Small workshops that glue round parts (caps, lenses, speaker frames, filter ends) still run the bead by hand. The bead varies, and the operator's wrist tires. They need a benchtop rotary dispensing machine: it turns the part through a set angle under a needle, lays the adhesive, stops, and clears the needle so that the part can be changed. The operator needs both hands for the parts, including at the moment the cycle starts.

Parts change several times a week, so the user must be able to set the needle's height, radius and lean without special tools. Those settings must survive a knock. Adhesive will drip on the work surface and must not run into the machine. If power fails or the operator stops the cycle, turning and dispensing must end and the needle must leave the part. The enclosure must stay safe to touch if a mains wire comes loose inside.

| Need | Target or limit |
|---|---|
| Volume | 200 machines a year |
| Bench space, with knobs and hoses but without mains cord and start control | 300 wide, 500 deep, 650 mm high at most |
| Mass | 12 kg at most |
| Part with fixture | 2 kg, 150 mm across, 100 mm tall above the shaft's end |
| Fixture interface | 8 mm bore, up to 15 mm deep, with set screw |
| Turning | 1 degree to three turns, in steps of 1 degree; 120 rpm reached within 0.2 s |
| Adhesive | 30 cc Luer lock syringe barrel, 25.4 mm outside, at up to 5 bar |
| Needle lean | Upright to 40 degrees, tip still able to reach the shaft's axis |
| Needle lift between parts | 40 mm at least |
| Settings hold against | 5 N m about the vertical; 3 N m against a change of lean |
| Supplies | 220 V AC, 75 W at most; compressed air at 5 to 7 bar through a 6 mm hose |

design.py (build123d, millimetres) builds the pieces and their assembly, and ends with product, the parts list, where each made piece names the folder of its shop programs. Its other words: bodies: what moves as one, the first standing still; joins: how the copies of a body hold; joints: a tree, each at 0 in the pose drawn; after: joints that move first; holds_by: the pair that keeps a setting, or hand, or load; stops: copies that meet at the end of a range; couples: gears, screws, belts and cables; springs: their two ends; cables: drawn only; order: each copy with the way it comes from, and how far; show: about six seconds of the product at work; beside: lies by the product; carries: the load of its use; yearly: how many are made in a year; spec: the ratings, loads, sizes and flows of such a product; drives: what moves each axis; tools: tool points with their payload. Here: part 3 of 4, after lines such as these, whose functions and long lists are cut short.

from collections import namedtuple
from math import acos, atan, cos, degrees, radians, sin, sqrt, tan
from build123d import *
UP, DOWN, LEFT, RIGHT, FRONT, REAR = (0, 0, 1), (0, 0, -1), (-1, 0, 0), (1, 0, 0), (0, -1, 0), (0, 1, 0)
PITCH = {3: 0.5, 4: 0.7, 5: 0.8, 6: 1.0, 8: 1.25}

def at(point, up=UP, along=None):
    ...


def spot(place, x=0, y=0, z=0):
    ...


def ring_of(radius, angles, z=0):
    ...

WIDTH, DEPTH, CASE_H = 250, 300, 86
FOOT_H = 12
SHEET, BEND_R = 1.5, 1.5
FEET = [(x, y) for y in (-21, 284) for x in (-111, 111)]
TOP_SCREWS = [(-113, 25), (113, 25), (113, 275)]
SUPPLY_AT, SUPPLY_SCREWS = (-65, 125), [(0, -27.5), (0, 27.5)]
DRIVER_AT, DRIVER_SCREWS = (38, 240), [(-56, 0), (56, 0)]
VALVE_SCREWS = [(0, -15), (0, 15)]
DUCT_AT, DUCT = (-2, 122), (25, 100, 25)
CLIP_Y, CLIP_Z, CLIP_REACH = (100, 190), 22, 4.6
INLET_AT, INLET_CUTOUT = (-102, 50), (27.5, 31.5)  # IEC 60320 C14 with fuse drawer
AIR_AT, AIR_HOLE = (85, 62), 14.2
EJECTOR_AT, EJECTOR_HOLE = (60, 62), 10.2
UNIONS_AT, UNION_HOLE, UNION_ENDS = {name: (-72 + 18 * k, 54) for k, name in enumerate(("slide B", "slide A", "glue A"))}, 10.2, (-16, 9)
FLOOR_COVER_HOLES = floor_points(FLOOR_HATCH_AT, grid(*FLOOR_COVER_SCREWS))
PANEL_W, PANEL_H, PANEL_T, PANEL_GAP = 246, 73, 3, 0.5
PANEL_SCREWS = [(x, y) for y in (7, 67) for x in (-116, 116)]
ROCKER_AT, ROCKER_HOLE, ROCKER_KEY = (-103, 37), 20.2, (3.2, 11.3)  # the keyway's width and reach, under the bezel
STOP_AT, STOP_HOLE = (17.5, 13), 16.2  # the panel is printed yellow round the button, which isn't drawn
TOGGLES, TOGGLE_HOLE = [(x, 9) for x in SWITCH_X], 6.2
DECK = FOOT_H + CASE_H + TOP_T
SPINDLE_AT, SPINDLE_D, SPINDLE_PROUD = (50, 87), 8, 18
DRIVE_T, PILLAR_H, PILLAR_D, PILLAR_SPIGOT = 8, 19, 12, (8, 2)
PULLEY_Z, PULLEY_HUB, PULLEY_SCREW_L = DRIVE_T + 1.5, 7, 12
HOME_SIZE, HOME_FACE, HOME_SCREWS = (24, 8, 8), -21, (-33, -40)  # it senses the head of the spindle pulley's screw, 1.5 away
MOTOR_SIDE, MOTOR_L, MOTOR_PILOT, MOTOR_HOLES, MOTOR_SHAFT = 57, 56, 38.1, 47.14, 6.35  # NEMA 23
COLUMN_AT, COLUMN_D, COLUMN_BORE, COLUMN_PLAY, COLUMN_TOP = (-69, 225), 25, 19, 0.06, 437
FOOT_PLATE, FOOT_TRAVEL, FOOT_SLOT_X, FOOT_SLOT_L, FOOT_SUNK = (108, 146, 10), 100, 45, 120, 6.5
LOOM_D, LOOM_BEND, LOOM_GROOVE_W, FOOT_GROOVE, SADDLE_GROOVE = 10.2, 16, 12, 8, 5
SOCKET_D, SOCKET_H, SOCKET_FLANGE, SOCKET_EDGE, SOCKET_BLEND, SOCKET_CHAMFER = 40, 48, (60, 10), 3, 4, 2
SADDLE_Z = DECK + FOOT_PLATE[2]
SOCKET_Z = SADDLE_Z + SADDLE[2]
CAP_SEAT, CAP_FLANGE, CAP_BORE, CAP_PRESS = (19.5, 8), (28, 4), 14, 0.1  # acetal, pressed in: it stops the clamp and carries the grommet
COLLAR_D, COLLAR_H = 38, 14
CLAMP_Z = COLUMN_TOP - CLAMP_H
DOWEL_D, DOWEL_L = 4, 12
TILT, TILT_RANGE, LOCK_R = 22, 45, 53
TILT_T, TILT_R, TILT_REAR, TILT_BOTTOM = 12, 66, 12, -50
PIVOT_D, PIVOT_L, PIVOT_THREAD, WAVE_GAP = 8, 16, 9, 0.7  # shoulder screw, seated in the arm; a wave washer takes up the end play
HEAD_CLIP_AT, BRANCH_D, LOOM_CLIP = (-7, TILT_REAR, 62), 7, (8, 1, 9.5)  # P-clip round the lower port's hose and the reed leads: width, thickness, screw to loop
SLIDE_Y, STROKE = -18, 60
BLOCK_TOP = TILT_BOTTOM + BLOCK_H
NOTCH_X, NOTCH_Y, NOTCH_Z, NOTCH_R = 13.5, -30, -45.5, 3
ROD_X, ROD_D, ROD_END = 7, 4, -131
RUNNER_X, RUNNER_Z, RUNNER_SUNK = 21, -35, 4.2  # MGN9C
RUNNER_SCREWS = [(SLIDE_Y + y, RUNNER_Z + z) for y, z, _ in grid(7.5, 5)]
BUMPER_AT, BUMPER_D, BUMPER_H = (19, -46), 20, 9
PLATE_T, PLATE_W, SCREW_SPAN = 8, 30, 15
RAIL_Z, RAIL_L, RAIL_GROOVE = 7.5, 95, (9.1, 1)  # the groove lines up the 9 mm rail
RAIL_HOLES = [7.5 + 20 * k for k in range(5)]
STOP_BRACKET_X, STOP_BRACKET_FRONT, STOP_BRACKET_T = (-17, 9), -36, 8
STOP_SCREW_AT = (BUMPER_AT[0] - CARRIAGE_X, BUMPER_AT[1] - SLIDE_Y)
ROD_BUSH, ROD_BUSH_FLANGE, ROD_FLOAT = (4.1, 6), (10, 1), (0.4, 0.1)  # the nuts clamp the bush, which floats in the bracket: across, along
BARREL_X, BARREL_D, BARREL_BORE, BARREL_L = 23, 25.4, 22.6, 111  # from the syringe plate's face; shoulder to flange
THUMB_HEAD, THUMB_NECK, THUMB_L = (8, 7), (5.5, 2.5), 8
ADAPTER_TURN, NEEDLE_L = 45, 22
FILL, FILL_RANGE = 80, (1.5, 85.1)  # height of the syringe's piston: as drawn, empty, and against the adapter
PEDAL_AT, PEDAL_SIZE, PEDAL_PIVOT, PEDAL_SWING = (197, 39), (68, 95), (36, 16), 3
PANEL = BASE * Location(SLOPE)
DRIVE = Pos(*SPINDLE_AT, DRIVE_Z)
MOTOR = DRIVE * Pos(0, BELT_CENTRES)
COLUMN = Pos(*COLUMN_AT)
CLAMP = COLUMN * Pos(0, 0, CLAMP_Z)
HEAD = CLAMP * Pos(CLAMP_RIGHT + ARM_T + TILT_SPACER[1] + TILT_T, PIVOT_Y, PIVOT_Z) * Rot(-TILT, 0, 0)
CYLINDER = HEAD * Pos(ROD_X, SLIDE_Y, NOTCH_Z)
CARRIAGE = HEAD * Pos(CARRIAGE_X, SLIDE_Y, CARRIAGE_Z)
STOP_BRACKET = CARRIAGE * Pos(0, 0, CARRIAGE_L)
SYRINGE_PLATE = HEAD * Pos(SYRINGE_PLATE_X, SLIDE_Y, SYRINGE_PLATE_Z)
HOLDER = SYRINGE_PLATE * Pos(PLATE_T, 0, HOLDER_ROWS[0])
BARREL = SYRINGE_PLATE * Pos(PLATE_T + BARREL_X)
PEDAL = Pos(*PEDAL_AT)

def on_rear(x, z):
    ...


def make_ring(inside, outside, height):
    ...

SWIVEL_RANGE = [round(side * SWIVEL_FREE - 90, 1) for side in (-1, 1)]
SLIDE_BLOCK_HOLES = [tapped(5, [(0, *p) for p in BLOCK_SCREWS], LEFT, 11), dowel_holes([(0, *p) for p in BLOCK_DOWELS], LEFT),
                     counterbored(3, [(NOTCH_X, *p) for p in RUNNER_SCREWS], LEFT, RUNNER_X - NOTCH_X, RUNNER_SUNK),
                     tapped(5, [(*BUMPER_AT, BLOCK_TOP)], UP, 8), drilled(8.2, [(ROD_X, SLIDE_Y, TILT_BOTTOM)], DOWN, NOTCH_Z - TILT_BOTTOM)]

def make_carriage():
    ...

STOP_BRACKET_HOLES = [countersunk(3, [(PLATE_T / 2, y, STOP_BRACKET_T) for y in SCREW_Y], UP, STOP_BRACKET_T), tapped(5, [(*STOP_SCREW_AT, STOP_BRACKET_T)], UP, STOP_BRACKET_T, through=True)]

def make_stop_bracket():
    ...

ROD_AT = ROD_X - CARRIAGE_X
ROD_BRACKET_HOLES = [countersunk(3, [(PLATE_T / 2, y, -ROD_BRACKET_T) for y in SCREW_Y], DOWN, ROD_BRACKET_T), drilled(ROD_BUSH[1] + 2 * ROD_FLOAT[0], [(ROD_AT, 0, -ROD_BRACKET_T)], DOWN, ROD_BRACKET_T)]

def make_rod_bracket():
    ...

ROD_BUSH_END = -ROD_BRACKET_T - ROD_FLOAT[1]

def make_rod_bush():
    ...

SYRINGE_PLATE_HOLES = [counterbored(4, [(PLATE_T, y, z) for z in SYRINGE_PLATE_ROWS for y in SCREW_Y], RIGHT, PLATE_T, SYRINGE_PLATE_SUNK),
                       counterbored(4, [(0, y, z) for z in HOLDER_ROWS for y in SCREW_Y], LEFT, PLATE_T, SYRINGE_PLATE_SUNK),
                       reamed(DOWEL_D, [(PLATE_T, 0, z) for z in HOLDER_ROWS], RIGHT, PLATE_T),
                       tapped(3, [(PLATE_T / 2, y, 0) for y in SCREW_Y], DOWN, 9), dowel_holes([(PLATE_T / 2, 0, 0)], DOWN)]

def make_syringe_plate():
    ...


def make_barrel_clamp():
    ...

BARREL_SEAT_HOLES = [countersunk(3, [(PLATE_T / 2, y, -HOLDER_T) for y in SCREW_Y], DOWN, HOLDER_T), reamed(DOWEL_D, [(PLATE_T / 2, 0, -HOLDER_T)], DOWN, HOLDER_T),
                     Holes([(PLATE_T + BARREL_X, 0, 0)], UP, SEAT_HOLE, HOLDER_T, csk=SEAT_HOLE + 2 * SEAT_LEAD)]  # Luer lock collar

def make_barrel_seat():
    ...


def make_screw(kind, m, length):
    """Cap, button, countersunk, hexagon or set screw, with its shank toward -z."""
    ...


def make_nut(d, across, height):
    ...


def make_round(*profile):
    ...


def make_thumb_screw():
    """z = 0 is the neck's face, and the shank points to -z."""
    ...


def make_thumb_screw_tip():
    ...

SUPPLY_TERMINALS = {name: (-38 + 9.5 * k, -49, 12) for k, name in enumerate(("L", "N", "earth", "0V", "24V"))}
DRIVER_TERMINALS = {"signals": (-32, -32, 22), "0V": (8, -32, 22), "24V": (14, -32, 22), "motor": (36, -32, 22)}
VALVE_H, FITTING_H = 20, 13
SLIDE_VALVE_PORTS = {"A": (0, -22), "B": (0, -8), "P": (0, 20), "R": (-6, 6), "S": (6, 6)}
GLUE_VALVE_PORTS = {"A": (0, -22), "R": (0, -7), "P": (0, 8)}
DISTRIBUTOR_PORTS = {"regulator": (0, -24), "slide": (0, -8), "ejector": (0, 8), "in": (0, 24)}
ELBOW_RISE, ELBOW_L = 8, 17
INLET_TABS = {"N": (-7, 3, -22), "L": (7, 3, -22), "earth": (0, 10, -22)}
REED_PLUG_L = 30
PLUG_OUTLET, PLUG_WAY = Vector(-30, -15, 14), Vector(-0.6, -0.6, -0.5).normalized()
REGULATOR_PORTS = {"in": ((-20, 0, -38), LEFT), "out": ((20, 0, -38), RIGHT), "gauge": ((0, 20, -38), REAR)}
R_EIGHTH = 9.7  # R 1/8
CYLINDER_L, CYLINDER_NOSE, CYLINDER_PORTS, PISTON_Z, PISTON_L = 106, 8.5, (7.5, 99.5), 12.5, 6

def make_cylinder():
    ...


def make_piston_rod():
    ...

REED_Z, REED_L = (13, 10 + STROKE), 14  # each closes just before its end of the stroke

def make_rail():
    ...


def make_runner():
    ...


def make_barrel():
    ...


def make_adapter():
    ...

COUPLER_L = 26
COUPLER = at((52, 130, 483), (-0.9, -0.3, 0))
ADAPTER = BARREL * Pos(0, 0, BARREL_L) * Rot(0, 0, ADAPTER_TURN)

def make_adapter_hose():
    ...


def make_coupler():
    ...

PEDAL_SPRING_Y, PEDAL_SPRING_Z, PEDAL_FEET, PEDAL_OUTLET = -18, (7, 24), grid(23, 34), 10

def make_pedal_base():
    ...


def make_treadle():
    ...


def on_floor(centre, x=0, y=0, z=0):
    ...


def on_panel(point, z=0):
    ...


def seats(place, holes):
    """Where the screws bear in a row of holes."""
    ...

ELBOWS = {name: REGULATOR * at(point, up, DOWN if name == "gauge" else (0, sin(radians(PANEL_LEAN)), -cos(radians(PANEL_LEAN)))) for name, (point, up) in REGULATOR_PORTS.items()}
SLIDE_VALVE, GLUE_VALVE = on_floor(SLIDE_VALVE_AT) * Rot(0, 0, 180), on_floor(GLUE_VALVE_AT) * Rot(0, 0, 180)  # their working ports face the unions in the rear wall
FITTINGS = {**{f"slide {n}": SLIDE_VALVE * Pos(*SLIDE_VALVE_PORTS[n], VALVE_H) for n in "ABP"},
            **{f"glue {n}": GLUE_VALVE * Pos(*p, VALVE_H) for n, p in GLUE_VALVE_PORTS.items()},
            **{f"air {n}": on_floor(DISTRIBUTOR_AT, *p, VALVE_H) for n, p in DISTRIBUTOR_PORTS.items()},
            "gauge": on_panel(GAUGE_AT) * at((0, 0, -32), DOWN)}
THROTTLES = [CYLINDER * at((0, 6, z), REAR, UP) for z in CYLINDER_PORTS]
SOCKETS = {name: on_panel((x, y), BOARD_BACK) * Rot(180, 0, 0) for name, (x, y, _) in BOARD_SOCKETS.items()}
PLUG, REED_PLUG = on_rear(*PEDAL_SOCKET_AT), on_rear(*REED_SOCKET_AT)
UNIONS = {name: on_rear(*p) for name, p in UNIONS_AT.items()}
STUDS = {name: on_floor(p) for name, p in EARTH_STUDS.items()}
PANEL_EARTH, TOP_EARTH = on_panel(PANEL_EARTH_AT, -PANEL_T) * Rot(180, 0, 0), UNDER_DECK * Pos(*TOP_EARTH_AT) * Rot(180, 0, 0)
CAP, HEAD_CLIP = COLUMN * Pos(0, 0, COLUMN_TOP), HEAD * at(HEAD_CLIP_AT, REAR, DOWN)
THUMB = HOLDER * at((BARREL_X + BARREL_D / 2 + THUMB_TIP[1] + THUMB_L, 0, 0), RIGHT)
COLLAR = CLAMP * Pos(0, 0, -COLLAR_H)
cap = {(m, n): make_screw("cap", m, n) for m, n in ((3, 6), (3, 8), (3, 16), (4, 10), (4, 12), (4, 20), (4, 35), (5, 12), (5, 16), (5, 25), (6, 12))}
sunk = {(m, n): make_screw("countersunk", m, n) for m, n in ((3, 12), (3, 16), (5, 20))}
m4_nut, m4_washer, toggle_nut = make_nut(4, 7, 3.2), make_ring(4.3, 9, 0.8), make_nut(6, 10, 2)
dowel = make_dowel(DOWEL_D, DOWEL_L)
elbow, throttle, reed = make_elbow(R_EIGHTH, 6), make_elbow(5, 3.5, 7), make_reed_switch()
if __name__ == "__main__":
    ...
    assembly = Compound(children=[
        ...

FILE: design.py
        HOLDER * at((-DOWEL_L / 2, 0, 0), RIGHT) * dowel,  # Dowel-5
        SYRINGE_PLATE * Pos(PLATE_T / 2, 0, -DOWEL_L / 2) * dowel,  # Dowel-6
        HEAD * Pos(*BUMPER_AT, BLOCK_TOP) * make_round((0, -6), (2.5, -6), (2.5, 0), (BUMPER_D / 2, 0), (BUMPER_D / 2, BUMPER_H, 1.5), (0, BUMPER_H)),  # Bumper-1
        HEAD * Pos(RUNNER_X, SLIDE_Y, RUNNER_Z) * make_runner(),  # Runner-1
        *[place * cap[3, 6] for place in seats(HEAD, SLIDE_BLOCK_HOLES[2])],  # Runner screw
        CYLINDER * make_cylinder(),  # Cylinder-1
        HEAD * at((ROD_X, SLIDE_Y, TILT_BOTTOM), DOWN, REAR) * make_nut(8, 13, 4),  # Cylinder nut-1
        *[place * throttle for place in THROTTLES],  # Throttle
        *[CYLINDER * Pos(0, 0, z) * reed for z in REED_Z],  # Reed switch
        CYLINDER * make_piston_rod(),  # Piston rod-1
        CARRIAGE * make_carriage(),  # Carriage-1
        CARRIAGE * Pos(0, 0, RAIL_Z) * make_rail(),  # Rail-1
        *[CARRIAGE * at((-3, 0, RAIL_Z + z), LEFT) * cap[3, 8] for z in RAIL_HOLES],  # Rail screw
        STOP_BRACKET * make_stop_bracket(),  # Stop bracket-1
        *[place * sunk[3, 16] for place in seats(STOP_BRACKET, STOP_BRACKET_HOLES[0])],  # Stop bracket screw
        HEAD * at((*BUMPER_AT, BLOCK_TOP + BUMPER_H + 3.5), DOWN) * make_screw("hexagon", 5, 16),  # Stop screw-1
        STOP_BRACKET * Pos(*STOP_SCREW_AT, STOP_BRACKET_T) * Rot(0, 0, 90) * make_nut(5, 8, 2.5),  # Stop nut-1
        CARRIAGE * make_rod_bracket(),  # Rod bracket-1
        *[place * sunk[3, 12] for place in seats(CARRIAGE, ROD_BRACKET_HOLES[0])],  # Rod bracket screw
        CARRIAGE * Pos(ROD_AT) * make_rod_bush(),  # Rod bush-1
        CARRIAGE * Pos(ROD_AT, 0, ROD_BUSH_FLANGE[1]) * make_nut(4, 7, 2),  # Rod lock nut-1
        CARRIAGE * at((ROD_AT, 0, ROD_BUSH_END), DOWN) * m4_washer,  # Rod washer-1
        CARRIAGE * at((ROD_AT, 0, ROD_BUSH_END - 0.8), DOWN) * m4_nut,  # Rod nut-1
        SYRINGE_PLATE * make_syringe_plate(),  # Syringe plate-1
        *[place * cap[4, 10] for place in seats(SYRINGE_PLATE, SYRINGE_PLATE_HOLES[0])],  # Syringe plate screw
        HOLDER * make_barrel_clamp(),  # Barrel clamp-1
        *[place * cap[4, 10] for place in seats(SYRINGE_PLATE, SYRINGE_PLATE_HOLES[1])[:2]],  # Barrel clamp screw
        THUMB * make_thumb_screw(),  # Thumb screw-1
        THUMB * make_thumb_screw_tip(),  # Thumb screw tip-1
        SYRINGE_PLATE * make_barrel_seat(),  # Barrel seat-1
        *[place * sunk[3, 16] for place in seats(SYRINGE_PLATE, BARREL_SEAT_HOLES[0])],  # Barrel seat screw
        BARREL * Rot(0, 0, ADAPTER_TURN) * make_barrel(),  # Barrel-1
        BARREL * Pos(0, 0, FILL) * make_round((0, 0), (7, 0), (BARREL_BORE / 2 + 0.04, 4), (BARREL_BORE / 2 + 0.04, 14), (10.3, 14), (10.3, 4.5), (6.6, 1), (0, 1)),  # Syringe piston-1
        BARREL * make_round((2.17, -2), (3.9, -2), (3.9, -12), (1.4, -19), (0.6, -19), (0.6, -NEEDLE_L), (0.3, -NEEDLE_L), (0.3, -18), (2, -9), (2, -7.5)),  # Needle-1
        ADAPTER * make_adapter(),  # Adapter-1
        ADAPTER * Pos(0, 0, -7) * Torus(10.6, 1),  # Adapter seal-1

        Pos() * make_adapter_hose(),  # Adapter hose-1
        COUPLER * make_coupler(),  # Coupler-1
        PEDAL * make_pedal_base(),  # Pedal base-1
        PEDAL * make_treadle(),  # Treadle-1
        PEDAL * at((-PEDAL_SIZE[0] / 2, *PEDAL_PIVOT), RIGHT) * make_round((0, 0), (1.5, 0), (1.5, PEDAL_SIZE[0]), (0, PEDAL_SIZE[0])),  # Pedal pin-1
        PEDAL * Pos(0, PEDAL_SPRING_Y, PEDAL_SPRING_Z[0]) * make_ring(8, 10, PEDAL_SPRING_Z[1] - PEDAL_SPRING_Z[0]),  # Pedal spring-1
    ])


# ---- Hoses and wires
def lead(d, finish, *corners, radius=0):
    """A cable through corners (body, point) or (point), bent to four diameters where there is room."""
    corners = [c if len(tuple(c)) == 2 else ("frame", c) for c in corners]
    bodies, points = [c[0] for c in corners], [Vector(c[1]) for c in corners]
    legs = [b - a for a, b in zip(points, points[1:])]
    halves = [0, *[tan(radians(a.get_angle(b)) / 2) for a, b in zip(legs, legs[1:])], 0]
    through = [(bodies[0], points[0], legs[0])]
    for k in range(1, len(points) - 1):
        bend = min(radius or 4 * d, *[0.97 * legs[n].length / (halves[n] + halves[n + 1]) for n in (k - 1, k)])
        through += [(bodies[k], points[k] + way * bend * halves[k] * leg.normalized(), leg) for way, leg in ((-1, legs[k - 1]), (1, legs[k]))]
    through.append((bodies[-1], points[-1], legs[-1]))
    return {"d": d, "finish": finish, "through": [[body, [round(v, 2) for v in point], [round(v, 3) for v in way.normalized()]] for body, point, way in through]}


def arched(cable, *points, end):
    """The cable runs on in a free curve through points (body, point), and arrives along end."""
    spots = [Vector(cable["through"][-1][1]), *[Vector(p) for _, p in points]]
    ways = [(b - a).normalized() + (c - b).normalized() for a, b, c in zip(spots, spots[1:], spots[2:])] + [Vector(end)]
    return {**cable, "through": cable["through"] + [[body, [round(v, 2) for v in p], [round(v, 3) for v in w.normalized()]] for (body, _), p, w in zip(points, spots[1:], ways)]}


def twin(cable):
    """The cable as two cores side by side."""
    return [{**cable, "d": cable["d"] / 2, "through": [[body, [round(v + side * 0.15 * cable["d"], 2) for v in point], onward] for body, point, onward in cable["through"]]} for side in (-1, 1)]


def way(place, direction=UP):
    return [round(v, 4) for v in spot(place, *direction) - spot(place)]


def port(name, out=0):
    return spot(FITTINGS[name], z=FITTING_H + out)


def outlet(place, out=0):
    return spot(place, ELBOW_L + out, 0, ELBOW_RISE)


def terminal(name, out=0, x=0):
    return spot(on_floor(SUPPLY_AT, *SUPPLY_TERMINALS[name]), x, -out)


def lug(place, angle, out=0):
    return spot(place, *ring_of(4.5 + out, [angle], 1.3)[0])


def driver(name, out=0):
    return spot(on_floor(DRIVER_AT, *DRIVER_TERMINALS[name]), z=out)


def plug(name, out=0, x=0):
    return spot(SOCKETS[name], x, 0, 10 + out)


def tab(name, out=0):
    return spot(on_rear(*INLET_AT) * Pos(*INLET_TABS[name]), z=-out)


def behind(point, depth, x=0, y=0):
    return spot(on_panel(point), x, y, -depth)


def level(point, z):
    return Vector(point.X, point.Y, z)


def through_duct(x, z):
    return [(DUCT_AT[0] + x, DUCT_AT[1] + y, z) for y in (-DUCT[1] / 2 - 12, DUCT[1] / 2 + 12)]


def along_wall(angle, *span):
    """Through both clips; the mains cores lie side by side."""
    x, z, _ = ring_of(1.45, [angle])[0]
    return [(SHEET - WIDTH / 2 + CLIP_REACH + x, y, CLIP_Z + z) for y in span]


def on_head(x, y, z):
    return "tilt", spot(HEAD, x, y, z)


def on_to(cable, *points, then):
    """The cable runs on in a free curve through points, and from there along the cable then."""
    (body, point, onward), *rest = then["through"]
    return {**cable, "through": arched(cable, *points, (body, point), end=onward)["through"] + rest}


def laced(bundle, radius, angle):
    """One line of a bundle, placed as it lies where the bundle rises."""
    across, heading, through = Vector(ring_of(radius, [angle])[0]), Vector(UP), []
    for body, point, onward in bundle["through"]:
        if heading.get_angle(Vector(onward)) > 0.5:
            across = across.rotate(Axis((0, 0, 0), heading.cross(Vector(onward))), heading.get_angle(Vector(onward)))
        heading = Vector(onward)
        through.append([body, [round(v, 2) for v in Vector(point) + across], onward])
    return {**bundle, "through": through}


def on(body, *points):
    return [(body, point) for point in points]


def up_the_column(name, d, finish, start, radius):
    """From the rear wall round its loop, and at its place in the loom as far as the grommet."""
    angle, *loop = FOOT_LOOPS[name]
    return on_to({"d": d, "finish": finish, "through": [["frame", [round(v, 2) for v in start], list(REAR)]]}, *on("frame", *loop), then=laced(LOOM, radius, angle))


def outer_hose(name):
    return up_the_column(name, 4, HOSE, spot(UNIONS[name], z=UNION_ENDS[1]), HOSE_RING)


def inner_hose(name):
    """From a valve's working port to its union."""
    end = spot(UNIONS[name], z=UNION_ENDS[0])
    return lead(4, HOSE, port(name), level(port(name), end.Z), end - (0, 6, 0), end)


def outer_lead(name, side, z, *corners):
    """From the reed plug up the column, over the arch, through the head's clip and down to the reed switch at z."""
    cable = on_to(up_the_column(name, REED_LEAD, GREY, spot(REED_PLUG, 0, side * REED_LEAD / 2, REED_PLUG_L), LEAD_RING), then=laced(BRANCH, 2.2, side * 45))
    return on_to(cable, then=lead(REED_LEAD, GREY, *corners, *on("tilt", *[spot(CYLINDER, 0, 7.5, z + REED_L + out) for out in (8.5, 0)])))


def inner_lead(name, side):
    """From the board through the duct, and between dispense valve and driver to the reed socket."""
    end = spot(REED_PLUG, 0, side * 2, -12)
    return lead(REED_LEAD, GREY, plug(name), plug(name, 22), (12, 42, 40 + 2 * side), *through_duct(0, 32 + 1.4 * side), (REED_LANE, 210, 34 + 2 * side), (REED_LANE, end.Y - 12, end.Z),
                end - (0, 12, 0), end)


OUT, INTO = way(PANEL), way(PANEL, DOWN)
RISE, SINK, ACROSS = way(HEAD), way(HEAD, DOWN), way(HEAD, REAR)
HOSE, RED, BLACK, GREY, GREEN = "#e4e6e6 plastic", "red plastic", "black plastic", "light grey plastic", "green plastic"
ROCKER_TABS, REED_LEAD, REED_LANE = 23, 2.6, -20
EJECTOR = on_rear(*EJECTOR_AT)
# The five lines are laced into one loom from the foot's rear edge to the grommet; nothing in it slides
LOOM_Z, HOSE_RING, LEAD_RING = SADDLE_Z - FOOT_GROOVE + LOOM_D / 2, 2.3, 3.8
LOOM = lead(LOOM_D, HOSE, *on("foot", spot(COLUMN, 0, FOOT_PLATE[1] / 2, LOOM_Z), spot(COLUMN, z=LOOM_Z), spot(CAP, z=CAP_FLANGE[1])), radius=LOOM_BEND)
# Each line's angle in the loom, and its free loop behind the foot: 140 of hose or 170 of lead keep R22 over the foot's travel
FOOT_LOOPS = {"slide B": (180, (-72, 332, 67), (-72, 353, 77), (-72, 359, 98), (-71, 344, 115), (-71, 321, 118)),
              "slide A": (60, (-54, 332, 67), (-57, 353, 77), (-62, 358, 98), (-66, 344, 115), (-67, 321, 120)),
              "glue A": (300, (-37, 332, 67), (-43, 352, 77), (-55, 358, 95), (-64, 344, 110), (-67, 321, 115)),
              "slide up": (240, (-56, 357, 46), (-62, 376, 66), (-72, 373, 92), (-76, 353, 108), (-73, 326, 113)),
              "slide down": (120, (-54, 357, 49), (-58, 376, 68), (-65, 374, 95), (-70, 354, 116), (-71, 326, 122))}
# Free arches from the grommet to the head: 280 to the slide and 340 to the syringe keep R12 down to the head's lowest place over the deck, at every lean.
ARCHES = {"slide A": on("foot", (-69, 230, 476), (-69, 232, 516), (-58, 229, 552), (-31, 220, 569), (-5, 208, 555), (2, 197, 520)),
          "branch": on("foot", (-76, 227, 475), (-81, 233, 510), (-71, 238, 542), (-42, 238, 559), (-12, 231, 545), (-2, 222, 513)),
          "glue A": on("foot", (-67, 220, 476), (-66, 209, 508), (-60, 184, 528), (-48, 154, 524), (-32, 128, 502))}
# The lower port's hose and the reed leads stay laced as a branch, which the head's clip holds
CLIP_ENDS = [spot(HEAD_CLIP, side * LOOM_CLIP[0] / 2, -LOOM_CLIP[2], BRANCH_D / 2 + LOOM_CLIP[1]) for side in (-1, 1)]
BRANCH = {"through": on_to(LOOM, *ARCHES["branch"], then=lead(BRANCH_D, HOSE, *on("tilt", *CLIP_ENDS)))["through"][len(LOOM["through"]):]}
HOSES = [
    lead(4, HOSE, spot(on_rear(*AIR_AT), z=-20), (AIR_AT[0], port("air in").Y, FOOT_H + AIR_AT[1]), level(port("air in"), FOOT_H + AIR_AT[1]), port("air in")),
    lead(4, HOSE, port("air regulator"), level(port("air regulator"), 66), (-94, 150, 66), (-94, 75, 66), outlet(ELBOWS["in"], 16), outlet(ELBOWS["in"])),
    lead(4, HOSE, port("air slide"), level(port("air slide"), 60), level(port("slide P"), 60), port("slide P")),
    lead(4, HOSE, port("air ejector"), level(port("air ejector"), 72), (EJECTOR_AT[0], port("air ejector").Y, 64), spot(EJECTOR, z=-44)),
    lead(4, HOSE, outlet(ELBOWS["out"]), outlet(ELBOWS["out"], 16), (-38, 75, 58), (-37, 170, 66), level(port("glue P"), 66), port("glue P")),
    lead(4, HOSE, outlet(ELBOWS["gauge"]), outlet(ELBOWS["gauge"], 16), port("gauge", 26), port("gauge")),
    lead(4, HOSE, spot(EJECTOR, 12, 0, -32), spot(EJECTOR, 26, 0, -32), (0, port("glue R").Y, 72), level(port("glue R"), 72), port("glue R")),
    *[inner_hose(name) for name in UNIONS],
    arched(outer_hose("glue A"), *ARCHES["glue A"], ("carriage", spot(COUPLER, z=COUPLER_L)), end=way(COUPLER, DOWN)),
    arched(outer_hose("slide A"), *ARCHES["slide A"], ("tilt", outlet(THROTTLES[1])), end=SINK),
    on_to(on_to(outer_hose("slide B"), then=laced(BRANCH, 1.5, 180)), then=lead(4, HOSE, on_head(6, 17, 38), on_head(ROD_X, 17, 9), *on("tilt", outlet(THROTTLES[0], 10), outlet(THROTTLES[0]))))]
WIRES = [
    lead(2.4, "brown plastic", tab("L"), tab("L", 14), (-119, 244, 54), *along_wall(180, 228, 52), behind(ROCKER_AT, 38, y=5), behind(ROCKER_AT, ROCKER_TABS, y=5)),
    lead(2.4, "brown plastic", behind(ROCKER_AT, ROCKER_TABS, y=-5), behind(ROCKER_AT, 34, y=-5), (-103, 30, 34), terminal("L", 16), terminal("L")),
    lead(2.4, "blue plastic", tab("N"), tab("N", 22), (-110, 236, 52), *along_wall(0, 216, 52), terminal("N", 24), terminal("N")),
    lead(2.4, GREEN, tab("earth"), tab("earth", 14), (-108, 258, 50), lug(STUDS["inlet"], 180, 14), lug(STUDS["inlet"], 180)),
    lead(2.4, GREEN, lug(STUDS["supply"], 90), lug(STUDS["supply"], 90, 5), terminal("earth", 6), terminal("earth")),
    lead(2, GREEN, lug(STUDS["0V"], 90), lug(STUDS["0V"], 90, 5), terminal("0V", 6, -2.4), terminal("0V", 0, -2.4)),
    lead(2.4, GREEN, lug(PANEL_EARTH, 0), spot(PANEL_EARTH, 16, 0, 3), (-70, 0, 17), lug(STUDS["panel"], -90, 16), lug(STUDS["panel"], -90)),
    lead(2.4, GREEN, lug(STUDS["top plate"], 0), lug(STUDS["top plate"], 0, 22), lug(TOP_EARTH, 180, 22), lug(TOP_EARTH, 180)),
    lead(1.5, RED, terminal("24V", 0, 2), terminal("24V", 8, 2), (-20, 64, 40), plug("power", 22, -2.5), plug("power", 0, -2.5)),
    lead(1.5, BLACK, terminal("0V", 0, 2), terminal("0V", 12, 2), (-60, 62, 33), (-20, 60, 42), plug("power", 20), plug("power")),
    lead(2, RED, terminal("24V"), terminal("24V", 15), (-26, 60, 24), behind(STOP_AT, 42, -3), behind(STOP_AT, 28, -3)),
    lead(2, RED, behind(STOP_AT, 28, 3), behind(STOP_AT, 42, 3), *through_duct(8, 18), (10, 196, 54), driver("24V", 17), driver("24V")),
    lead(1.5, RED, behind(STOP_AT, 28, 4), behind(STOP_AT, 38, 6), plug("power", 18, 2.5), plug("power", 0, 2.5)),
    lead(2, BLACK, terminal("0V"), terminal("0V", 19), (-50, 56, 30), (-20, 50, 22), *through_duct(3, 18), (3, 198, 49), driver("0V", 13), driver("0V")),
    *[core for n in (-2, 2) for core in twin(lead(3, BLACK, driver("motor") + (2 * n, 0, 0), driver("motor", 18 + n) + (2 * n, 0, 0), (108 + n, 200 + n, 53 + n), (108 + 1.5 * n, 162 + n, 26),
                                                  spot(MOTOR, MOTOR_SIDE / 2 + 6, n, -45.5)))],
    lead(3, GREY, plug("driver"), plug("driver", 18), *through_duct(6, 32), (4, 186, 60), driver("signals", 24), driver("signals")),
    *twin(lead(3, GREY, plug("glue valve"), plug("glue valve", 18), *through_duct(-8, 25), (-14, 188, 56), spot(GLUE_VALVE, 0, 39, 43), spot(GLUE_VALVE, 0, 39, 30))),
    *twin(lead(3, GREY, plug("slide valve"), plug("slide valve", 18), *through_duct(-3, 25), (-8, 182, 60), spot(SLIDE_VALVE, 0, 51, 47), spot(SLIDE_VALVE, 0, 51, 30))),
    *twin(lead(3, GREY, plug("pedal"), plug("pedal", 18), (118, 50, 27), (118, 268, 27), spot(PLUG, z=-22), spot(PLUG, z=-12))),
    *[core for k, p in enumerate(TOGGLES) for core in twin(lead(2.4, GREY, plug("toggles", 0, 2.5 * k - 2.5), plug("toggles", 12 + 3 * k, 2.5 * k - 2.5), behind(p, 33 + 3 * k), behind(p, 18)))],
    *[lead(1.2, finish, plug("home", 0, 2.5 * n), plug("home", 26, 2.5 * n), (60, 36, 60 + 1.6 * n), (-6, 48, 76 + 1.6 * n),
           *[spot(DRIVE, x, 0, DRIVE_T + HOME_SIZE[2] / 2 + 1.6 * n) for x in (-56, HOME_FACE - HOME_SIZE[0])])
      for n, finish in ((-1, "brown plastic"), (0, BLACK), (1, "blue plastic"))],  # 24 V, output, 0 V
    *twin(inner_lead("slide down", 1)), *twin(outer_lead("slide down", 1, REED_Z[0], on_head(2, 18, 40), on_head(3, 17, 15))),
    *twin(inner_lead("slide up", -1)), *twin(outer_lead("slide up", -1, REED_Z[1], on_head(1.2, 14.8, 52), on_head(2, 14, 45))),
    arched(lead(4.5, "black rubber", spot(PLUG * Pos(PLUG_OUTLET)), spot(PLUG * Pos(PLUG_OUTLET + PLUG_WAY))),
           *[("frame", p) for p in ((145, 296, 3), (148, 245, 2.5), (157, 182, 2.5), (178, 129, 3), spot(PEDAL, 0, PEDAL_SIZE[1] / 2 + 4, PEDAL_OUTLET))], end=FRONT)]


# ---- The product
def each(name, count):
    return [f"{name}-{k + 1}" for k in range(count)]


def one(*names):
    return [f"{name}-1" for name in names]


def made(name, material="aluminium 6061-T6", finish="aluminium", **more):
    return {name: {"folder": name.lower().replace(" ", "_"), "material": material, "finish": finish, **more}}


def unit(what, finish, grams, *threads, **more):
    return {"bought": what, "finish": finish, "grams": grams, **({"threads": list(threads)} if threads else {}), **more}


def thread(male, d, start, up, length, pitch=None):
    return {"male": male, "d": d, "pitch": pitch or PITCH[d], "from": list(start), "to": list(Vector(start) - Vector(up) * length)}


def nut_thread(d, pitch, height):
    return thread(False, d, (0, 0, 0), DOWN, height, pitch)


def air_threads(ports):
    return [*[thread(False, 5, (*p, VALVE_H), UP, 5) for p in ports.values()], *[thread(False, 3, (*p, 0), DOWN, 7) for p in VALVE_SCREWS]]


def put(copies, direction=None, travel=40, **more):
    return {"put": copies if isinstance(copies, list) else [copies], **({"from": list(direction), "travel": travel} if direction else {}), **more}


def inward(x, y):
    """From under a flange to the housing's open top."""
    return [-30 if x > 0 else 30, 30 if y < 10 else 0, 0]


CLEAR = [0, 0, 110]
STANDARD = {
    "CLINCH M4": ["Clinch nut M4"], "CLINCH M5": ["Clinch nut M5"], "STUD M4x12": ["Earth stud", "Panel earth stud"], "STANDOFF M3x10": ["Standoff"],
    "ISO7380 M3x5": ["Supply screw"], "ISO7380 M3x6": ["Floor screw", "Board screw"], "ISO7380 M3x8": ["Loom clip screw"], "ISO7380 M4x6": ["Cover screw"],
    "ISO7380 M4x8": ["Driver screw", "Panel screw", "Top earth screw"], "ISO7380 M4x12": ["Foot screw"], "ISO7380 M5x12": ["Corner screw"], "ISO4762 M3x16": ["Home switch screw", "Collar screw"],
    "ISO4762 M3x6": ["Runner screw"], "ISO4762 M3x8": ["Rail screw"], "ISO4762 M4x10": ["Syringe plate screw", "Barrel clamp screw"], "ISO4762 M4x12": ["Bearing housing screw", "Spindle pulley screw"],
    "ISO4762 M4x20": ["Motor screw", "Corner block screw"], "ISO4762 M4x35": ["Pillar screw"], "ISO4762 M5x12": ["Socket screw"], "ISO4762 M5x16": ["Arm screw", "Block screw"],
    "ISO4762 M5x25": ["Pinch screw"], "ISO4762 M6x12": ["Foot clamp screw", "Saddle screw"],
    "ISO10642 M3x12": ["Rod bracket screw"], "ISO10642 M3x16": ["Stop bracket screw", "Barrel seat screw"], "ISO10642 M5x20": ["Top screw"],
    "ISO4026 M4x5": ["Motor pulley screw"], "ISO4026 M6x8": ["Socket set screw"], "ISO4026 M6x10": ["Long set screw"],
    "ISO4017 M5x16": ["Stop screw"], "ISO4017 M6x30": ["Lock bolt"], "DIN315 M6": ["Wing nut"], "ISO2338 4x12": ["Dowel"], "ISO2338 5x20": ["Swivel stop"], "DIN137 M8": ["Pivot washer"],
    "ISO4032 M4": ["Earth nut", "Rod nut"], "ISO4035 M4": ["Rod lock nut"], "ISO4035 M5": ["Stop nut"], "ISO4035 M8x1": ["Cylinder nut"], "ISO7040 M8": ["Spindle nut"],
    "ISO7089 M3": ["Supply washer"], "ISO7089 M4": ["Rod washer"], "ISO7089 M6": ["Lock washer"], "BEARING 608": ["Bearing outer ring", "Bearing inner ring"]}
FINISHES = {"Panel earth stud": "blackened steel",
            **dict.fromkeys(["Panel screw", "Top screw", "Wing nut", "Lock bolt", "Lock washer", "Rod nut", "Rod washer", "Rod lock nut", "Cylinder nut", "Stop screw", "Stop nut",
                             "Socket set screw", "Long set screw"], "stainless steel")}
STEPPER = "stepper motor NEMA 23 x 56, 1.8 deg, 2.8 A, 1.2 N m"
AIR_CYLINDER = "pen cylinder, double acting, 10 bore x 60 stroke, magnetic piston, 7 bar"
GUIDE = "miniature ball rail MGN9C x 95"
FOOT_SWITCH = "foot switch 68 x 95 with microswitch, 24 V 3 A"
DUCT_UNIT = "slotted wiring duct 25 x 25 with lid, self-adhesive, 100 long"
REGULATOR_UNIT = "air regulator R 1/8, 0.5 to 7 bar, panel mount"
GAUGE_UNIT = "panel pressure gauge 40 mm, 0 to 10 bar"
ADAPTER_UNIT = "barrel adapter 30 cc with hose and coupler"
SUPPLY_UNIT = "switching power supply LRS-75-24, 230 V to 24 V 3.2 A 75 W, with terminal cover"
THUMB_UNIT = "knurled thumb screw M4 x 8, stainless, with nylon tip"
COLLAR_TRAVEL = CLAMP_Z - COLLAR_H - SOCKET_Z - SOCKET_H
BOARD_PARTS = ["Display-1", *each("Key", 5), *each("Lamp", 3), *each("Two-way socket", 5), *each("Three-way socket", 2), *each("Four-way socket", 2)]
SYRINGE = one("Barrel", "Needle", "Adapter", "Adapter seal", "Adapter hose", "Coupler")
DOWELS, CLINCH_NUTS, LUGS, EARTH_NUTS = each("Dowel", 6), each("Clinch nut M4", 14), each("Earth lugs", 7), each("Earth nut", 6)

product = {
    "name": "Benchtop rotary dispensing machine",
    "yearly": 200,
    "pieces": {
        **made("Housing", "steel DC01", "#e2e2df paint"), **made("Front panel", "aluminium 5052-H32", "#2a2b2d paint"), **made("Fascia", "acrylic", "#9a9d9b plastic"),
        **made("Controller board", "FR4", "green plastic"), **made("Column", "mild steel S235", "chrome"), **made("Column cap", "acetal (POM)", "#d4d5d6 plastic"),
        **made("Spindle", "stainless steel 303", "stainless steel"), **made("Tilt spacer", "brass C360", "nickel"),
        **made("Floor cover", "steel DC01", "#e2e2df paint"),
        **{k: v for name in ("Outer spacer", "Inner spacer", "Nut spacer", "Rod bush") for k, v in made(name, "stainless steel 303", "stainless steel").items()},
        **{k: v for name in ("Top plate", "Drive plate", "Pillar", "Bearing housing", "Foot plate", "Saddle", "Socket", "Collar", "Clamp block", "Arm", "Tilt plate", "Slide block",
                             "Carriage", "Stop bracket", "Rod bracket", "Syringe plate", "Barrel clamp", "Barrel seat", "Corner block", "Motor nut bar") for k, v in made(name).items()},
        **{name: {"bought": what, **({"finish": FINISHES[name]} if name in FINISHES else {})} for what, names in STANDARD.items() for name in names},
        "Earth lugs": unit("ring terminal M4 on a toothed washer", "tin", 0.6),
        "Wiring duct": unit(DUCT_UNIT, "grey plastic", 12, material="PVC"), "Duct lid": unit(DUCT_UNIT, "grey plastic", 5, material="PVC"),
        "Loom clip": unit("nylon P-clip 7 mm, M3", "#e4e6e6 plastic", 0.5, material="PA6"),
        "Loom grommet": unit("split rubber grommet for a 14 mm hole in a 10 mm wall, 9 bore", "light grey rubber", 1.5, material="rubber EPDM"),
        "Mains clip": unit("self-adhesive cable clip 6 mm", "white plastic", 0.5, material="PA6"),
        "Rubber foot": unit("screw-on rubber foot 20 x 12 with steel washer", "black rubber", 5, material="rubber"),
        "Power supply": unit(SUPPLY_UNIT, "aluminium", 300, *[thread(False, 3, (*p, 0), DOWN, 4) for p in SUPPLY_SCREWS]), "Terminal cover": unit(SUPPLY_UNIT, "clear", 2, material="PC V0"),
        "Stepper driver": unit("microstepping driver DM542, 24 V, 4.2 A peak", "black paint", 250),
        "Slide valve": unit("5/2 solenoid valve, spring return, M5, 24 V 2.5 W", "aluminium", 130, *air_threads(SLIDE_VALVE_PORTS)),
        "Dispense valve": unit("3/2 solenoid valve, normally shut, M5, 24 V 2.5 W", "aluminium", 100, *air_threads(GLUE_VALVE_PORTS)),
        "Air distributor": unit("air distributor block 4 x M5", "blue paint", 45, *air_threads(DISTRIBUTOR_PORTS)),
        "Push-in fitting": unit("push-in fitting M5 to 4 mm", "nickel", 3, thread(True, 5, (0, 0, 0), UP, 3.5)),
        "Silencer": unit("sintered bronze silencer M5", "bronze", 2, thread(True, 5, (0, 0, 0), UP, 3.5)),
        "Elbow fitting": unit("push-in elbow R 1/8 to 4 mm", BLACK, 7, thread(True, R_EIGHTH, (0, 0, 0), UP, 6, 0.907)),
        "Throttle": unit("meter-out speed controller, elbow, M5 to 4 mm", BLACK, 7, thread(True, 5, (0, 0, 0), UP, 3.5)),
        "Mains inlet": unit("IEC 60320 C14 inlet, snap-in, with 2 A slow fuse, 250 V", BLACK, 15, material="PA6"),
        "Air inlet": unit("bulkhead push-in union 6 to 4 mm, M14x1", "nickel", 22, thread(True, 14, (0, 0, 0), UP, 16, 1)),
        "Air inlet nut": unit("bulkhead nut M14x1", "nickel", 3, nut_thread(14, 1, 4)),
        "Ejector": unit("venturi vacuum ejector with needle valve, panel mount", "brass", 40, thread(True, 10, (0, 0, 6), UP, 6 + SHEET, 1)),
        "Hose union": unit("bulkhead push-in union 4 mm, M10x1", "nickel", 10, thread(True, 10, (0, 0, 0), UP, 13, 1)),
        **dict.fromkeys(["Ejector nut", "Hose union nut"], unit("panel nut M10x1", "nickel", 2, nut_thread(10, 1, 3))),
        "Pedal socket": unit("panel socket M12, 2 pole, keyed", "nickel", 8, thread(True, 12, (0, 0, 0), UP, 8, 1)),
        "Reed socket": unit("panel socket M12, 4 pole, keyed", "nickel", 8, thread(True, 12, (0, 0, 0), UP, 8, 1), thread(True, 12, (0, 0, 9), UP, 7, 1)),
        **dict.fromkeys(["Pedal socket nut", "Reed socket nut"], unit("panel nut M12x1", "nickel", 2, nut_thread(12, 1, 3))),
        "Pedal plug": unit("moulded angle plug, 2 pole, keyed", BLACK, 30, material="PVC"),
        "Reed plug": unit("straight cable plug M12, 4 pole, keyed, with coupling nut and cord grip", "nickel", 12, thread(False, 12, (0, 0, 4), DOWN, 5, 1)),
        "Display": unit("LCD module 16 x 2, chip on glass, 62.8 x 23 with lens, I2C, 5 V 20 mA", "#c4cbc0 plastic", 15),
        "Key": unit("tactile switch 6 x 6 with round cap", "white plastic", 1),
        "Lamp": unit("LED 5 mm in a black spacer", "#301414 plastic", 0.5),
        **{f"{word}-way socket": unit(f"JST XH header and plug, {ways} pole", "white plastic", 1) for word, ways in (("Two", 2), ("Three", 3), ("Four", 4))},
        "Toggle switch": unit("miniature toggle switch, on-off, 24 V 3 A", "nickel", 5, thread(True, 6, (0, 0, 5), UP, 5 + PANEL_T, 0.75)),
        "Toggle nut": unit("panel nut M6x0.75", "nickel", 0.8, nut_thread(6, 0.75, 2)),
        "Power switch": unit("round rocker switch 20 mm, snap-in, keyed, 250 V 6 A", "#1c1c1c plastic", 6, material="PA6"),
        "Stop button": unit("emergency stop button 16 mm, 30 mm red head, latching, turn to release, direct opening contact, 24 V 3 A", RED, 20, thread(True, 16, (0, 0, 0), UP, 10, 1)),
        "Stop button nut": unit("panel nut M16x1", "nickel", 2, nut_thread(16, 1, 3)),
        "Regulator": unit(REGULATOR_UNIT, "aluminium", 170, thread(True, 30, (0, 0, 8), UP, 8 + PANEL_T, 1.5), *[thread(False, R_EIGHTH, p, up, 8, 0.907) for p, up in REGULATOR_PORTS.values()]),
        "Regulator knob": unit(REGULATOR_UNIT, BLACK, 8),
        "Regulator nut": unit("panel nut M30x1.5", BLACK, 4, nut_thread(30, 1.5, 6)),
        "Gauge": unit(GAUGE_UNIT, "chrome", 60, thread(True, 41, (0, 0, 0), UP, 12, 1), thread(False, 5, (0, 0, -32), DOWN, 5)),
        "Gauge dial": unit(GAUGE_UNIT, "white paint", 3), "Gauge pointer": unit(GAUGE_UNIT, "black paint", 0.2), "Gauge glass": unit(GAUGE_UNIT, "clear", 2),
        "Gauge ring": unit("clamping ring M41x1", "zinc steel", 12, nut_thread(41, 1, 5)),
        "Spindle seal": unit("PTFE shaft wiper 8 x 14 x 4", "#c9cbcd plastic", 0.7, material="PTFE"),
        "Home switch": unit("inductive proximity switch 8 x 8 x 24, end sensing, 2.5 mm, NPN, 24 V 15 mA", BLACK, 5),
        "Motor stator": unit(STEPPER, "black paint", 480), "Motor rotor": unit(STEPPER, "steel", 220),
        "Spindle pulley": unit("timing pulley 3GT, 60 teeth, 8 bore, without flanges", "aluminium", 53, thread(False, 4, (-11, 0, PULLEY_HUB / 2), LEFT, 7)),
        "Motor pulley": unit("timing pulley 3GT, 20 teeth, 6.35 bore", "aluminium", 10, thread(False, 4, (-8, 0, PULLEY_HUB / 2), LEFT, 4.8)),
        "Belt": unit("toothed belt 3GT 276 x 6", "black rubber", 4, material="rubber"),
        "Pivot screw": unit("shoulder screw 8 x 16, M6 x 9", "blackened steel", 13, thread(True, 6, (0, 0, -PIVOT_L), UP, PIVOT_THREAD)),
        "Bumper": unit("polyurethane bumper 20 x 9 on an M5 stud", "#c8922e plastic", 5, thread(True, 5, (0, 0, 0), UP, 6)),
        "Rail": unit(GUIDE, "steel", 36), "Runner": unit(GUIDE, "steel", 16, *[thread(False, 3, (0, y - SLIDE_Y, z - RUNNER_Z), LEFT, 3.3) for y, z in RUNNER_SCREWS]),
        "Cylinder": unit(AIR_CYLINDER, "stainless steel", 31, thread(True, 8, (0, 0, 0), UP, CYLINDER_NOSE, 1), *[thread(False, 5, (0, 6, z), REAR, 3.6) for z in CYLINDER_PORTS]),
        "Piston rod": unit(AIR_CYLINDER, "stainless steel", 12, thread(True, 4, (0, 0, ROD_END - NOTCH_Z), DOWN, 15)),
        "Reed switch": unit("reed switch in a spring clip for a 10 mm cylinder, 24 V", "dark grey plastic", 1.5, material="PA6"),
        "Thumb screw": unit(THUMB_UNIT, "stainless steel", 3.8, thread(True, 4, (0, 0, 0), UP, THUMB_L)), "Thumb screw tip": unit(THUMB_UNIT, "white plastic", 0.02, material="PA6"),
        "Barrel": unit("syringe barrel 30 cc, Luer lock", "#f2f2f0 plastic", 11, material="PP"),
        "Syringe piston": unit("wiper piston 30 cc", "white plastic", 2, material="HDPE"),
        "Needle": unit("dispensing needle 18 G, Luer lock", "dark grey plastic", 0.5),
        "Adapter": unit(ADAPTER_UNIT, BLACK, 14, material="acetal (POM)"), "Adapter seal": unit(ADAPTER_UNIT, "black rubber", 0.3, material="rubber NBR"),
        "Adapter hose": unit(ADAPTER_UNIT, HOSE, 1, material="TPU"), "Coupler": unit(ADAPTER_UNIT, "grey plastic", 4),
        "Pedal base": unit(FOOT_SWITCH, "black paint", 120), "Treadle": unit(FOOT_SWITCH, "black paint", 95), "Pedal pin": unit(FOOT_SWITCH, "blackened steel", 4),
        "Pedal spring": unit(FOOT_SWITCH, "steel", 1.5)},
    "bodies": {
        "frame": [],
        "spindle": [*one("Spindle", "Spindle nut", "Nut spacer", "Inner spacer", "Spindle pulley", "Spindle pulley screw"), *each("Bearing inner ring", 2)],
        "rotor": one("Motor rotor", "Motor pulley", "Motor pulley screw"),
        "foot": [*one("Foot plate", "Saddle", "Socket", "Column", "Column cap", "Loom grommet"), *each("Saddle screw", 4), *each("Socket screw", 4), *each("Socket set screw", 2), *each("Long set screw", 2)],
        "collar": one("Collar", "Collar screw", "Swivel stop"),
        "arm": [*one("Clamp block", "Arm", "Pivot screw", "Pivot washer", "Lock bolt", "Lock washer", "Wing nut"), *each("Pinch screw", 2), *each("Arm screw", 4), *each("Tilt spacer", 2), *DOWELS[2:4]],
        "tilt": [*one("Tilt plate", "Slide block", "Bumper", "Runner", "Cylinder", "Cylinder nut"), *each("Block screw", 2), *DOWELS[:2], *each("Runner screw", 4),
                 *each("Throttle", 2), *each("Reed switch", 2), *one("Loom clip", "Loom clip screw")],
        "carriage": [*one("Carriage", "Rail", "Piston rod", "Stop bracket", "Stop screw", "Stop nut", "Rod bracket", "Rod lock nut", "Rod nut", "Syringe plate", "Barrel clamp", "Thumb screw", "Barrel seat"),
                     *each("Rail screw", 5), *each("Stop bracket screw", 2), *each("Rod bracket screw", 2), *each("Syringe plate screw", 4), *each("Barrel clamp screw", 2),
                     *each("Barrel seat screw", 2), *one("Rod bush", "Rod washer", "Thumb screw tip"), *DOWELS[4:], *SYRINGE],
        "piston": one("Syringe piston"),
        "treadle": one("Treadle")},
    "joins": [
        *[[c, "Housing-1", "press"] for c in (*CLINCH_NUTS, *each("Clinch nut M5", 3), *each("Earth stud", 5))],
        *[[c, "Front panel-1", "press"] for c in (*each("Standoff", 4), "Panel earth stud-1")],
        *[[c, "Controller board-1", "solder"] for c in BOARD_PARTS],
        *[[c, "Cylinder-1", "snap"] for c in each("Reed switch", 2)],
        *[[c, owner, "press"] for c, owner in zip(DOWELS, one("Tilt plate", "Tilt plate", "Clamp block", "Clamp block", "Barrel clamp", "Barrel seat"))],
        *[[c, "Arm-1", "press"] for c in each("Tilt spacer", 2)],
        *[[c, "Housing-1", "glue"] for c in ("Wiring duct-1", *each("Mains clip", 2))],
        ["Fascia-1", "Front panel-1", "glue"], ["Column cap-1", "Column-1", "press"], ["Power switch-1", "Front panel-1", "snap"], ["Mains inlet-1", "Housing-1", "snap"],
        ["Swivel stop-1", "Collar-1", "press"], ["Spindle seal-1", "Top plate-1", "press"], ["Gauge dial-1", "Gauge-1", "press"], ["Gauge glass-1", "Gauge-1", "press"],
        ["Pedal plug-1", "Pedal socket-1", "press"],  # it pushes on and pulls off by hand
        ["Needle-1", "Barrel-1", "press"],  # a Luer taper, drawn tight by half a turn of its lock thread
        ["Regulator knob-1", "Regulator-1", "press"],  # it turns the regulator's own screw, and is drawn at one setting
        ["Gauge pointer-1", "Gauge dial-1", "press"]],  # it sits on the gauge's own arbor, and is drawn at zero
    # The screws of the spindle drive and of the slide, and the pivot screw, go in with medium threadlocker, which has no join here
    "joints": [
        {"name": "spindle", "type": "hinge", "on": "frame", "moves": "spindle", "at": [*SPINDLE_AT, DECK], "axis": UP},
        {"name": "motor rotor", "type": "hinge", "on": "frame", "moves": "rotor", "at": spot(MOTOR), "axis": UP},
        {"name": "foot", "type": "slide", "on": "frame", "moves": "foot", "at": [*COLUMN_AT, DECK], "axis": REAR, "range": [-FOOT_TRAVEL / 2, FOOT_TRAVEL / 2], "holds_by": ["Foot clamp screw-1", "Foot plate-1"]},
        {"name": "height", "type": "slide", "on": "foot", "moves": "collar", "at": spot(COLLAR), "axis": UP, "range": [-COLLAR_TRAVEL, 0], "holds_by": ["Collar-1", "Column-1"],
         "after": {"slide": STROKE, "tilt": TILT - TILT_RANGE}},  # the needle must be lifted for the last 50 mm only; the pinch screws are loosened too
        {"name": "swivel", "type": "hinge", "on": "collar", "moves": "arm", "at": spot(CLAMP), "axis": UP, "range": SWIVEL_RANGE, "holds_by": ["Clamp block-1", "Column-1"]},
        {"name": "tilt", "type": "hinge", "on": "arm", "moves": "tilt", "at": spot(HEAD), "axis": RIGHT, "range": [TILT - TILT_RANGE, TILT + TILT_RANGE], "holds_by": ["Lock bolt-1", "Tilt plate-1"]},
        {"name": "slide", "type": "slide", "on": "tilt", "moves": "carriage", "at": spot(CYLINDER), "axis": RISE, "range": [0, STROKE]},
        {"name": "dose", "type": "slide", "on": "carriage", "moves": "piston", "at": spot(BARREL, z=FILL), "axis": RISE, "range": [z - FILL for z in FILL_RANGE],
         "holds_by": ["Syringe piston-1", "Barrel-1"]},  # air drives it; its lip holds it between shots
        {"name": "pedal", "type": "hinge", "on": "frame", "moves": "treadle", "at": spot(PEDAL, 0, *PEDAL_PIVOT), "axis": RIGHT, "range": [0, PEDAL_SWING]}],
    "stops": [
        {"joint": "foot", "at": FOOT_TRAVEL / 2, "between": ["Foot plate-1", "Foot clamp screw-1"]}, {"joint": "foot", "at": -FOOT_TRAVEL / 2, "between": ["Foot plate-1", "Foot clamp screw-3"]},
        {"joint": "height", "at": 0, "between": ["Clamp block-1", "Column cap-1"]}, {"joint": "height", "at": -COLLAR_TRAVEL, "between": ["Collar-1", "Socket-1"]},
        *[{"joint": "swivel", "at": end, "between": ["Arm-1", "Swivel stop-1"]} for end in SWIVEL_RANGE],
        *[{"joint": "tilt", "at": TILT + side * TILT_RANGE, "between": ["Tilt plate-1", "Lock bolt-1"]} for side in (-1, 1)],
        {"joint": "slide", "at": 0, "between": ["Stop screw-1", "Bumper-1"]}, {"joint": "slide", "at": STROKE, "between": ["Piston rod-1", "Cylinder-1"]},
        *[{"joint": "dose", "at": z - FILL, "between": ["Syringe piston-1", copy]} for z, copy in zip(FILL_RANGE, one("Barrel", "Adapter"))],
        {"joint": "pedal", "at": PEDAL_SWING, "between": ["Treadle-1", "Pedal base-1"]}],
    "couples": [{"follows": "motor rotor", "drive": "spindle", "between": ["Motor pulley-1", "Spindle pulley-1"], "belt": "Belt-1"}],
    "springs": [{"copy": "Pedal spring-1", "from": ["frame", spot(PEDAL, 0, PEDAL_SPRING_Y, PEDAL_SPRING_Z[0])], "to": ["treadle", spot(PEDAL, 0, PEDAL_SPRING_Y, PEDAL_SPRING_Z[1])]}],
    "drives": [
        {"joint": "spindle", "by": ["Motor stator-1", "Motor rotor-1"], "rated": 1.1, "peak": 1.6, "speed": 720, "brake": False},  # the driver is set to 1.5 A; the peak pulls the belt with 56 N
        {"joint": "slide", "by": ["Cylinder-1", "Piston rod-1"], "rated": 33, "peak": 46, "speed": 200, "brake": False}],  # rod side, at 5 and 7 bar
    "tools": [{"on": "Needle-1", "at": spot(BARREL, z=-NEEDLE_L), "payload_kg": 0.1}, {"on": "Spindle-1", "at": [*SPINDLE_AT, DECK + SPINDLE_PROUD], "payload_kg": 2}],
    "carries": [{"on": ["Spindle-1"], "newtons": 20}],
    "beside": one("Pedal base", "Pedal pin", "Treadle"),
    # Mains, 220 V 0.5 A: inlet with its 2 A fuse, power switch in the live core, supply; the tabs take insulated receptacles, and the supply's terminals are covered.
    # Earth: the inlet's core has a stud of its own in the housing, and so have the supply, the panel, the top plate and the supply's 0 V.
    # 24 V, 3.2 A from the supply: to the board's power socket for the logic and the inputs, and through the stop button to the driver (1 A) and the board's valve rail (0.2 A).
    # 5 V, 0.1 A from the board's converter: quartz-timed controller, display, keys, lamps and three toggles.
    # Spindle motor: driver, four-core lead, plugged at the motor; step, direction and enable come from the board's driver socket. It has no brake or encoder.
    # Home switch: three-core lead to the board's home socket; the spindle is homed at the pedal's first press after power-up or a stop, and a lost step shows at its next pass.
    # Dispense and slide valves: one MOSFET and twin lead each. Without power the syringe is vented and the slide rises.
    # Pedal, home switch and two reed switches: one filtered optocoupler input each, 24 V 7 mA. The reeds' leads pass through the column beside the hoses, to one four-pole plug in the rear wall.
    # Air, 5 to 7 bar: inlet, distributor; regulator, gauge, dispense valve, union, syringe; ejector on that valve's third port; slide valve, two unions, throttles, cylinder.
    "cables": HOSES + WIRES,
    "order": [
        put("Housing-1"),  # clinch nuts and studs are pressed in before the coat, and masked
        put(CLINCH_NUTS[4:6], DOWN, 10),

        *[put(c, path=[[0, 0, 6], inward(x, y), CLEAR]) for c, (x, y) in zip(CLINCH_NUTS[:4] + CLINCH_NUTS[10:], FEET + FLOOR_COVER_HOLES)],
        *[put(c, path=[[4 * v for v in INTO], inward(x, 0), CLEAR]) for c, (x, _) in zip(CLINCH_NUTS[6:10], PANEL_SCREWS)],
        *[put(f"Clinch nut M5-{k + 1}", path=[[0, 0, -6], inward(x, y), CLEAR]) for k, (x, y) in enumerate(TOP_SCREWS)],
        put(each("Earth stud", 5), DOWN, 15), put(LUGS[:5], UP, 100), put(EARTH_NUTS[:5], UP, 100),
        put(each("Rubber foot", 4), DOWN, 15), put(each("Foot screw", 4), DOWN, 20), put(each("Mains clip", 2), path=[inward(-1, CLIP_Y[0]), CLEAR]),
        put(one("Power supply", "Terminal cover"), path=[[12, 0, 0], [0, 0, 100]]), put("Stepper driver-1", UP, 100), put(each("Driver screw", 2), UP, 100),
        put(one("Slide valve", "Dispense valve", "Air distributor"), UP, 100), put(each("Floor screw", 6), DOWN, 15),
        put(each("Supply washer", 2), DOWN, 10), put(each("Supply screw", 2), DOWN, 15), put(one("Wiring duct", "Duct lid"), UP, 100),
        put(each("Push-in fitting", 10), UP, 20), put(each("Silencer", 2), UP, 20),
        put(one("Mains inlet", "Air inlet", "Pedal socket"), REAR, 30), put(one("Air inlet nut", "Pedal socket nut"), path=[[0, -19.5, 0], [0, 0, 30], [-20, 0, 0], CLEAR]),
        put("Ejector-1", path=[[0, -20, 0], CLEAR]), put("Ejector nut-1", REAR, 20),
        put("Reed socket-1", REAR, 30), put("Reed socket nut-1", path=[[0, -15, 0], CLEAR]), put(each("Hose union", 3), REAR, 30), put(each("Hose union nut", 3), path=[[0, -18, 0], CLEAR]),
        {"group": "board", "steps": [put("Controller board-1"), put([c for c in BOARD_PARTS if "socket" not in c], OUT, 15), put([c for c in BOARD_PARTS if "socket" in c], INTO, 15)]},
        {"group": "panel", "steps": [
            put("Front panel-1"), put([*each("Standoff", 4), "Panel earth stud-1"], OUT, 15), put(LUGS[5], INTO, 15), put(EARTH_NUTS[5], INTO, 15), put("Fascia-1", OUT, 10),
            put(each("Toggle switch", 3), INTO, 20), put(each("Toggle nut", 3), OUT, 20),
            put(one("Power switch", "Stop button"), OUT, 35), put("Stop button nut-1", INTO, 30),
            put(one("Gauge", "Gauge dial", "Gauge pointer", "Gauge glass"), OUT, 40), put("Gauge ring-1", INTO, 35), put("Push-in fitting-11", INTO, 15),
            put(one("Regulator", "Regulator knob"), INTO, 35), put("Regulator nut-1", OUT, 30),
            *[put(f"Elbow fitting-{k + 1}", way(place), 10) for k, place in enumerate(ELBOWS.values())],
            put("@board", INTO, 25), put(each("Board screw", 4), INTO, 15)]},
        put("@panel", OUT, 90), put(each("Panel screw", 4), OUT, 15),
        {"group": "cartridge", "steps": [
            put("Bearing housing-1"), put(["Bearing outer ring-1", "Bearing inner ring-1"], UP, 45), put(one("Outer spacer", "Inner spacer"), UP, 35),
            put(["Bearing outer ring-2", "Bearing inner ring-2"], UP, 15), put("Spindle-1", UP, 60), put("Nut spacer-1", DOWN, 20), put("Spindle nut-1", DOWN, 20)]},
        {"group": "belt", "steps": [put("Motor pulley-1"), put("Belt-1", in_place="wound")]},  # the slack belt is laid between the flanges, and then slides onto the plain pulley
        {"group": "drive", "steps": [
            put("Drive plate-1"), put("@cartridge", DOWN, 65), put(each("Bearing housing screw", 4), DOWN, 20),
            put(one("Motor stator", "Motor rotor"), DOWN, 30), put(each("Motor nut bar", 2), UP, 15), put(each("Motor screw", 4), DOWN, 70),
            put("Spindle pulley-1", UP, 55), put("Spindle pulley screw-1", LEFT, 40), put("Home switch-1", LEFT, 30), put(each("Home switch screw", 2), UP, 25),
            put("@belt", UP, 55), put("Motor pulley screw-1", path=[[-6, 0, 0], [0, 40, 0]]), put(each("Pillar", 4), UP, 10)]},
        {"group": "stand", "steps": [put("Saddle-1"), put("Socket-1", UP, 20), put(each("Socket screw", 4), DOWN, 25)]},
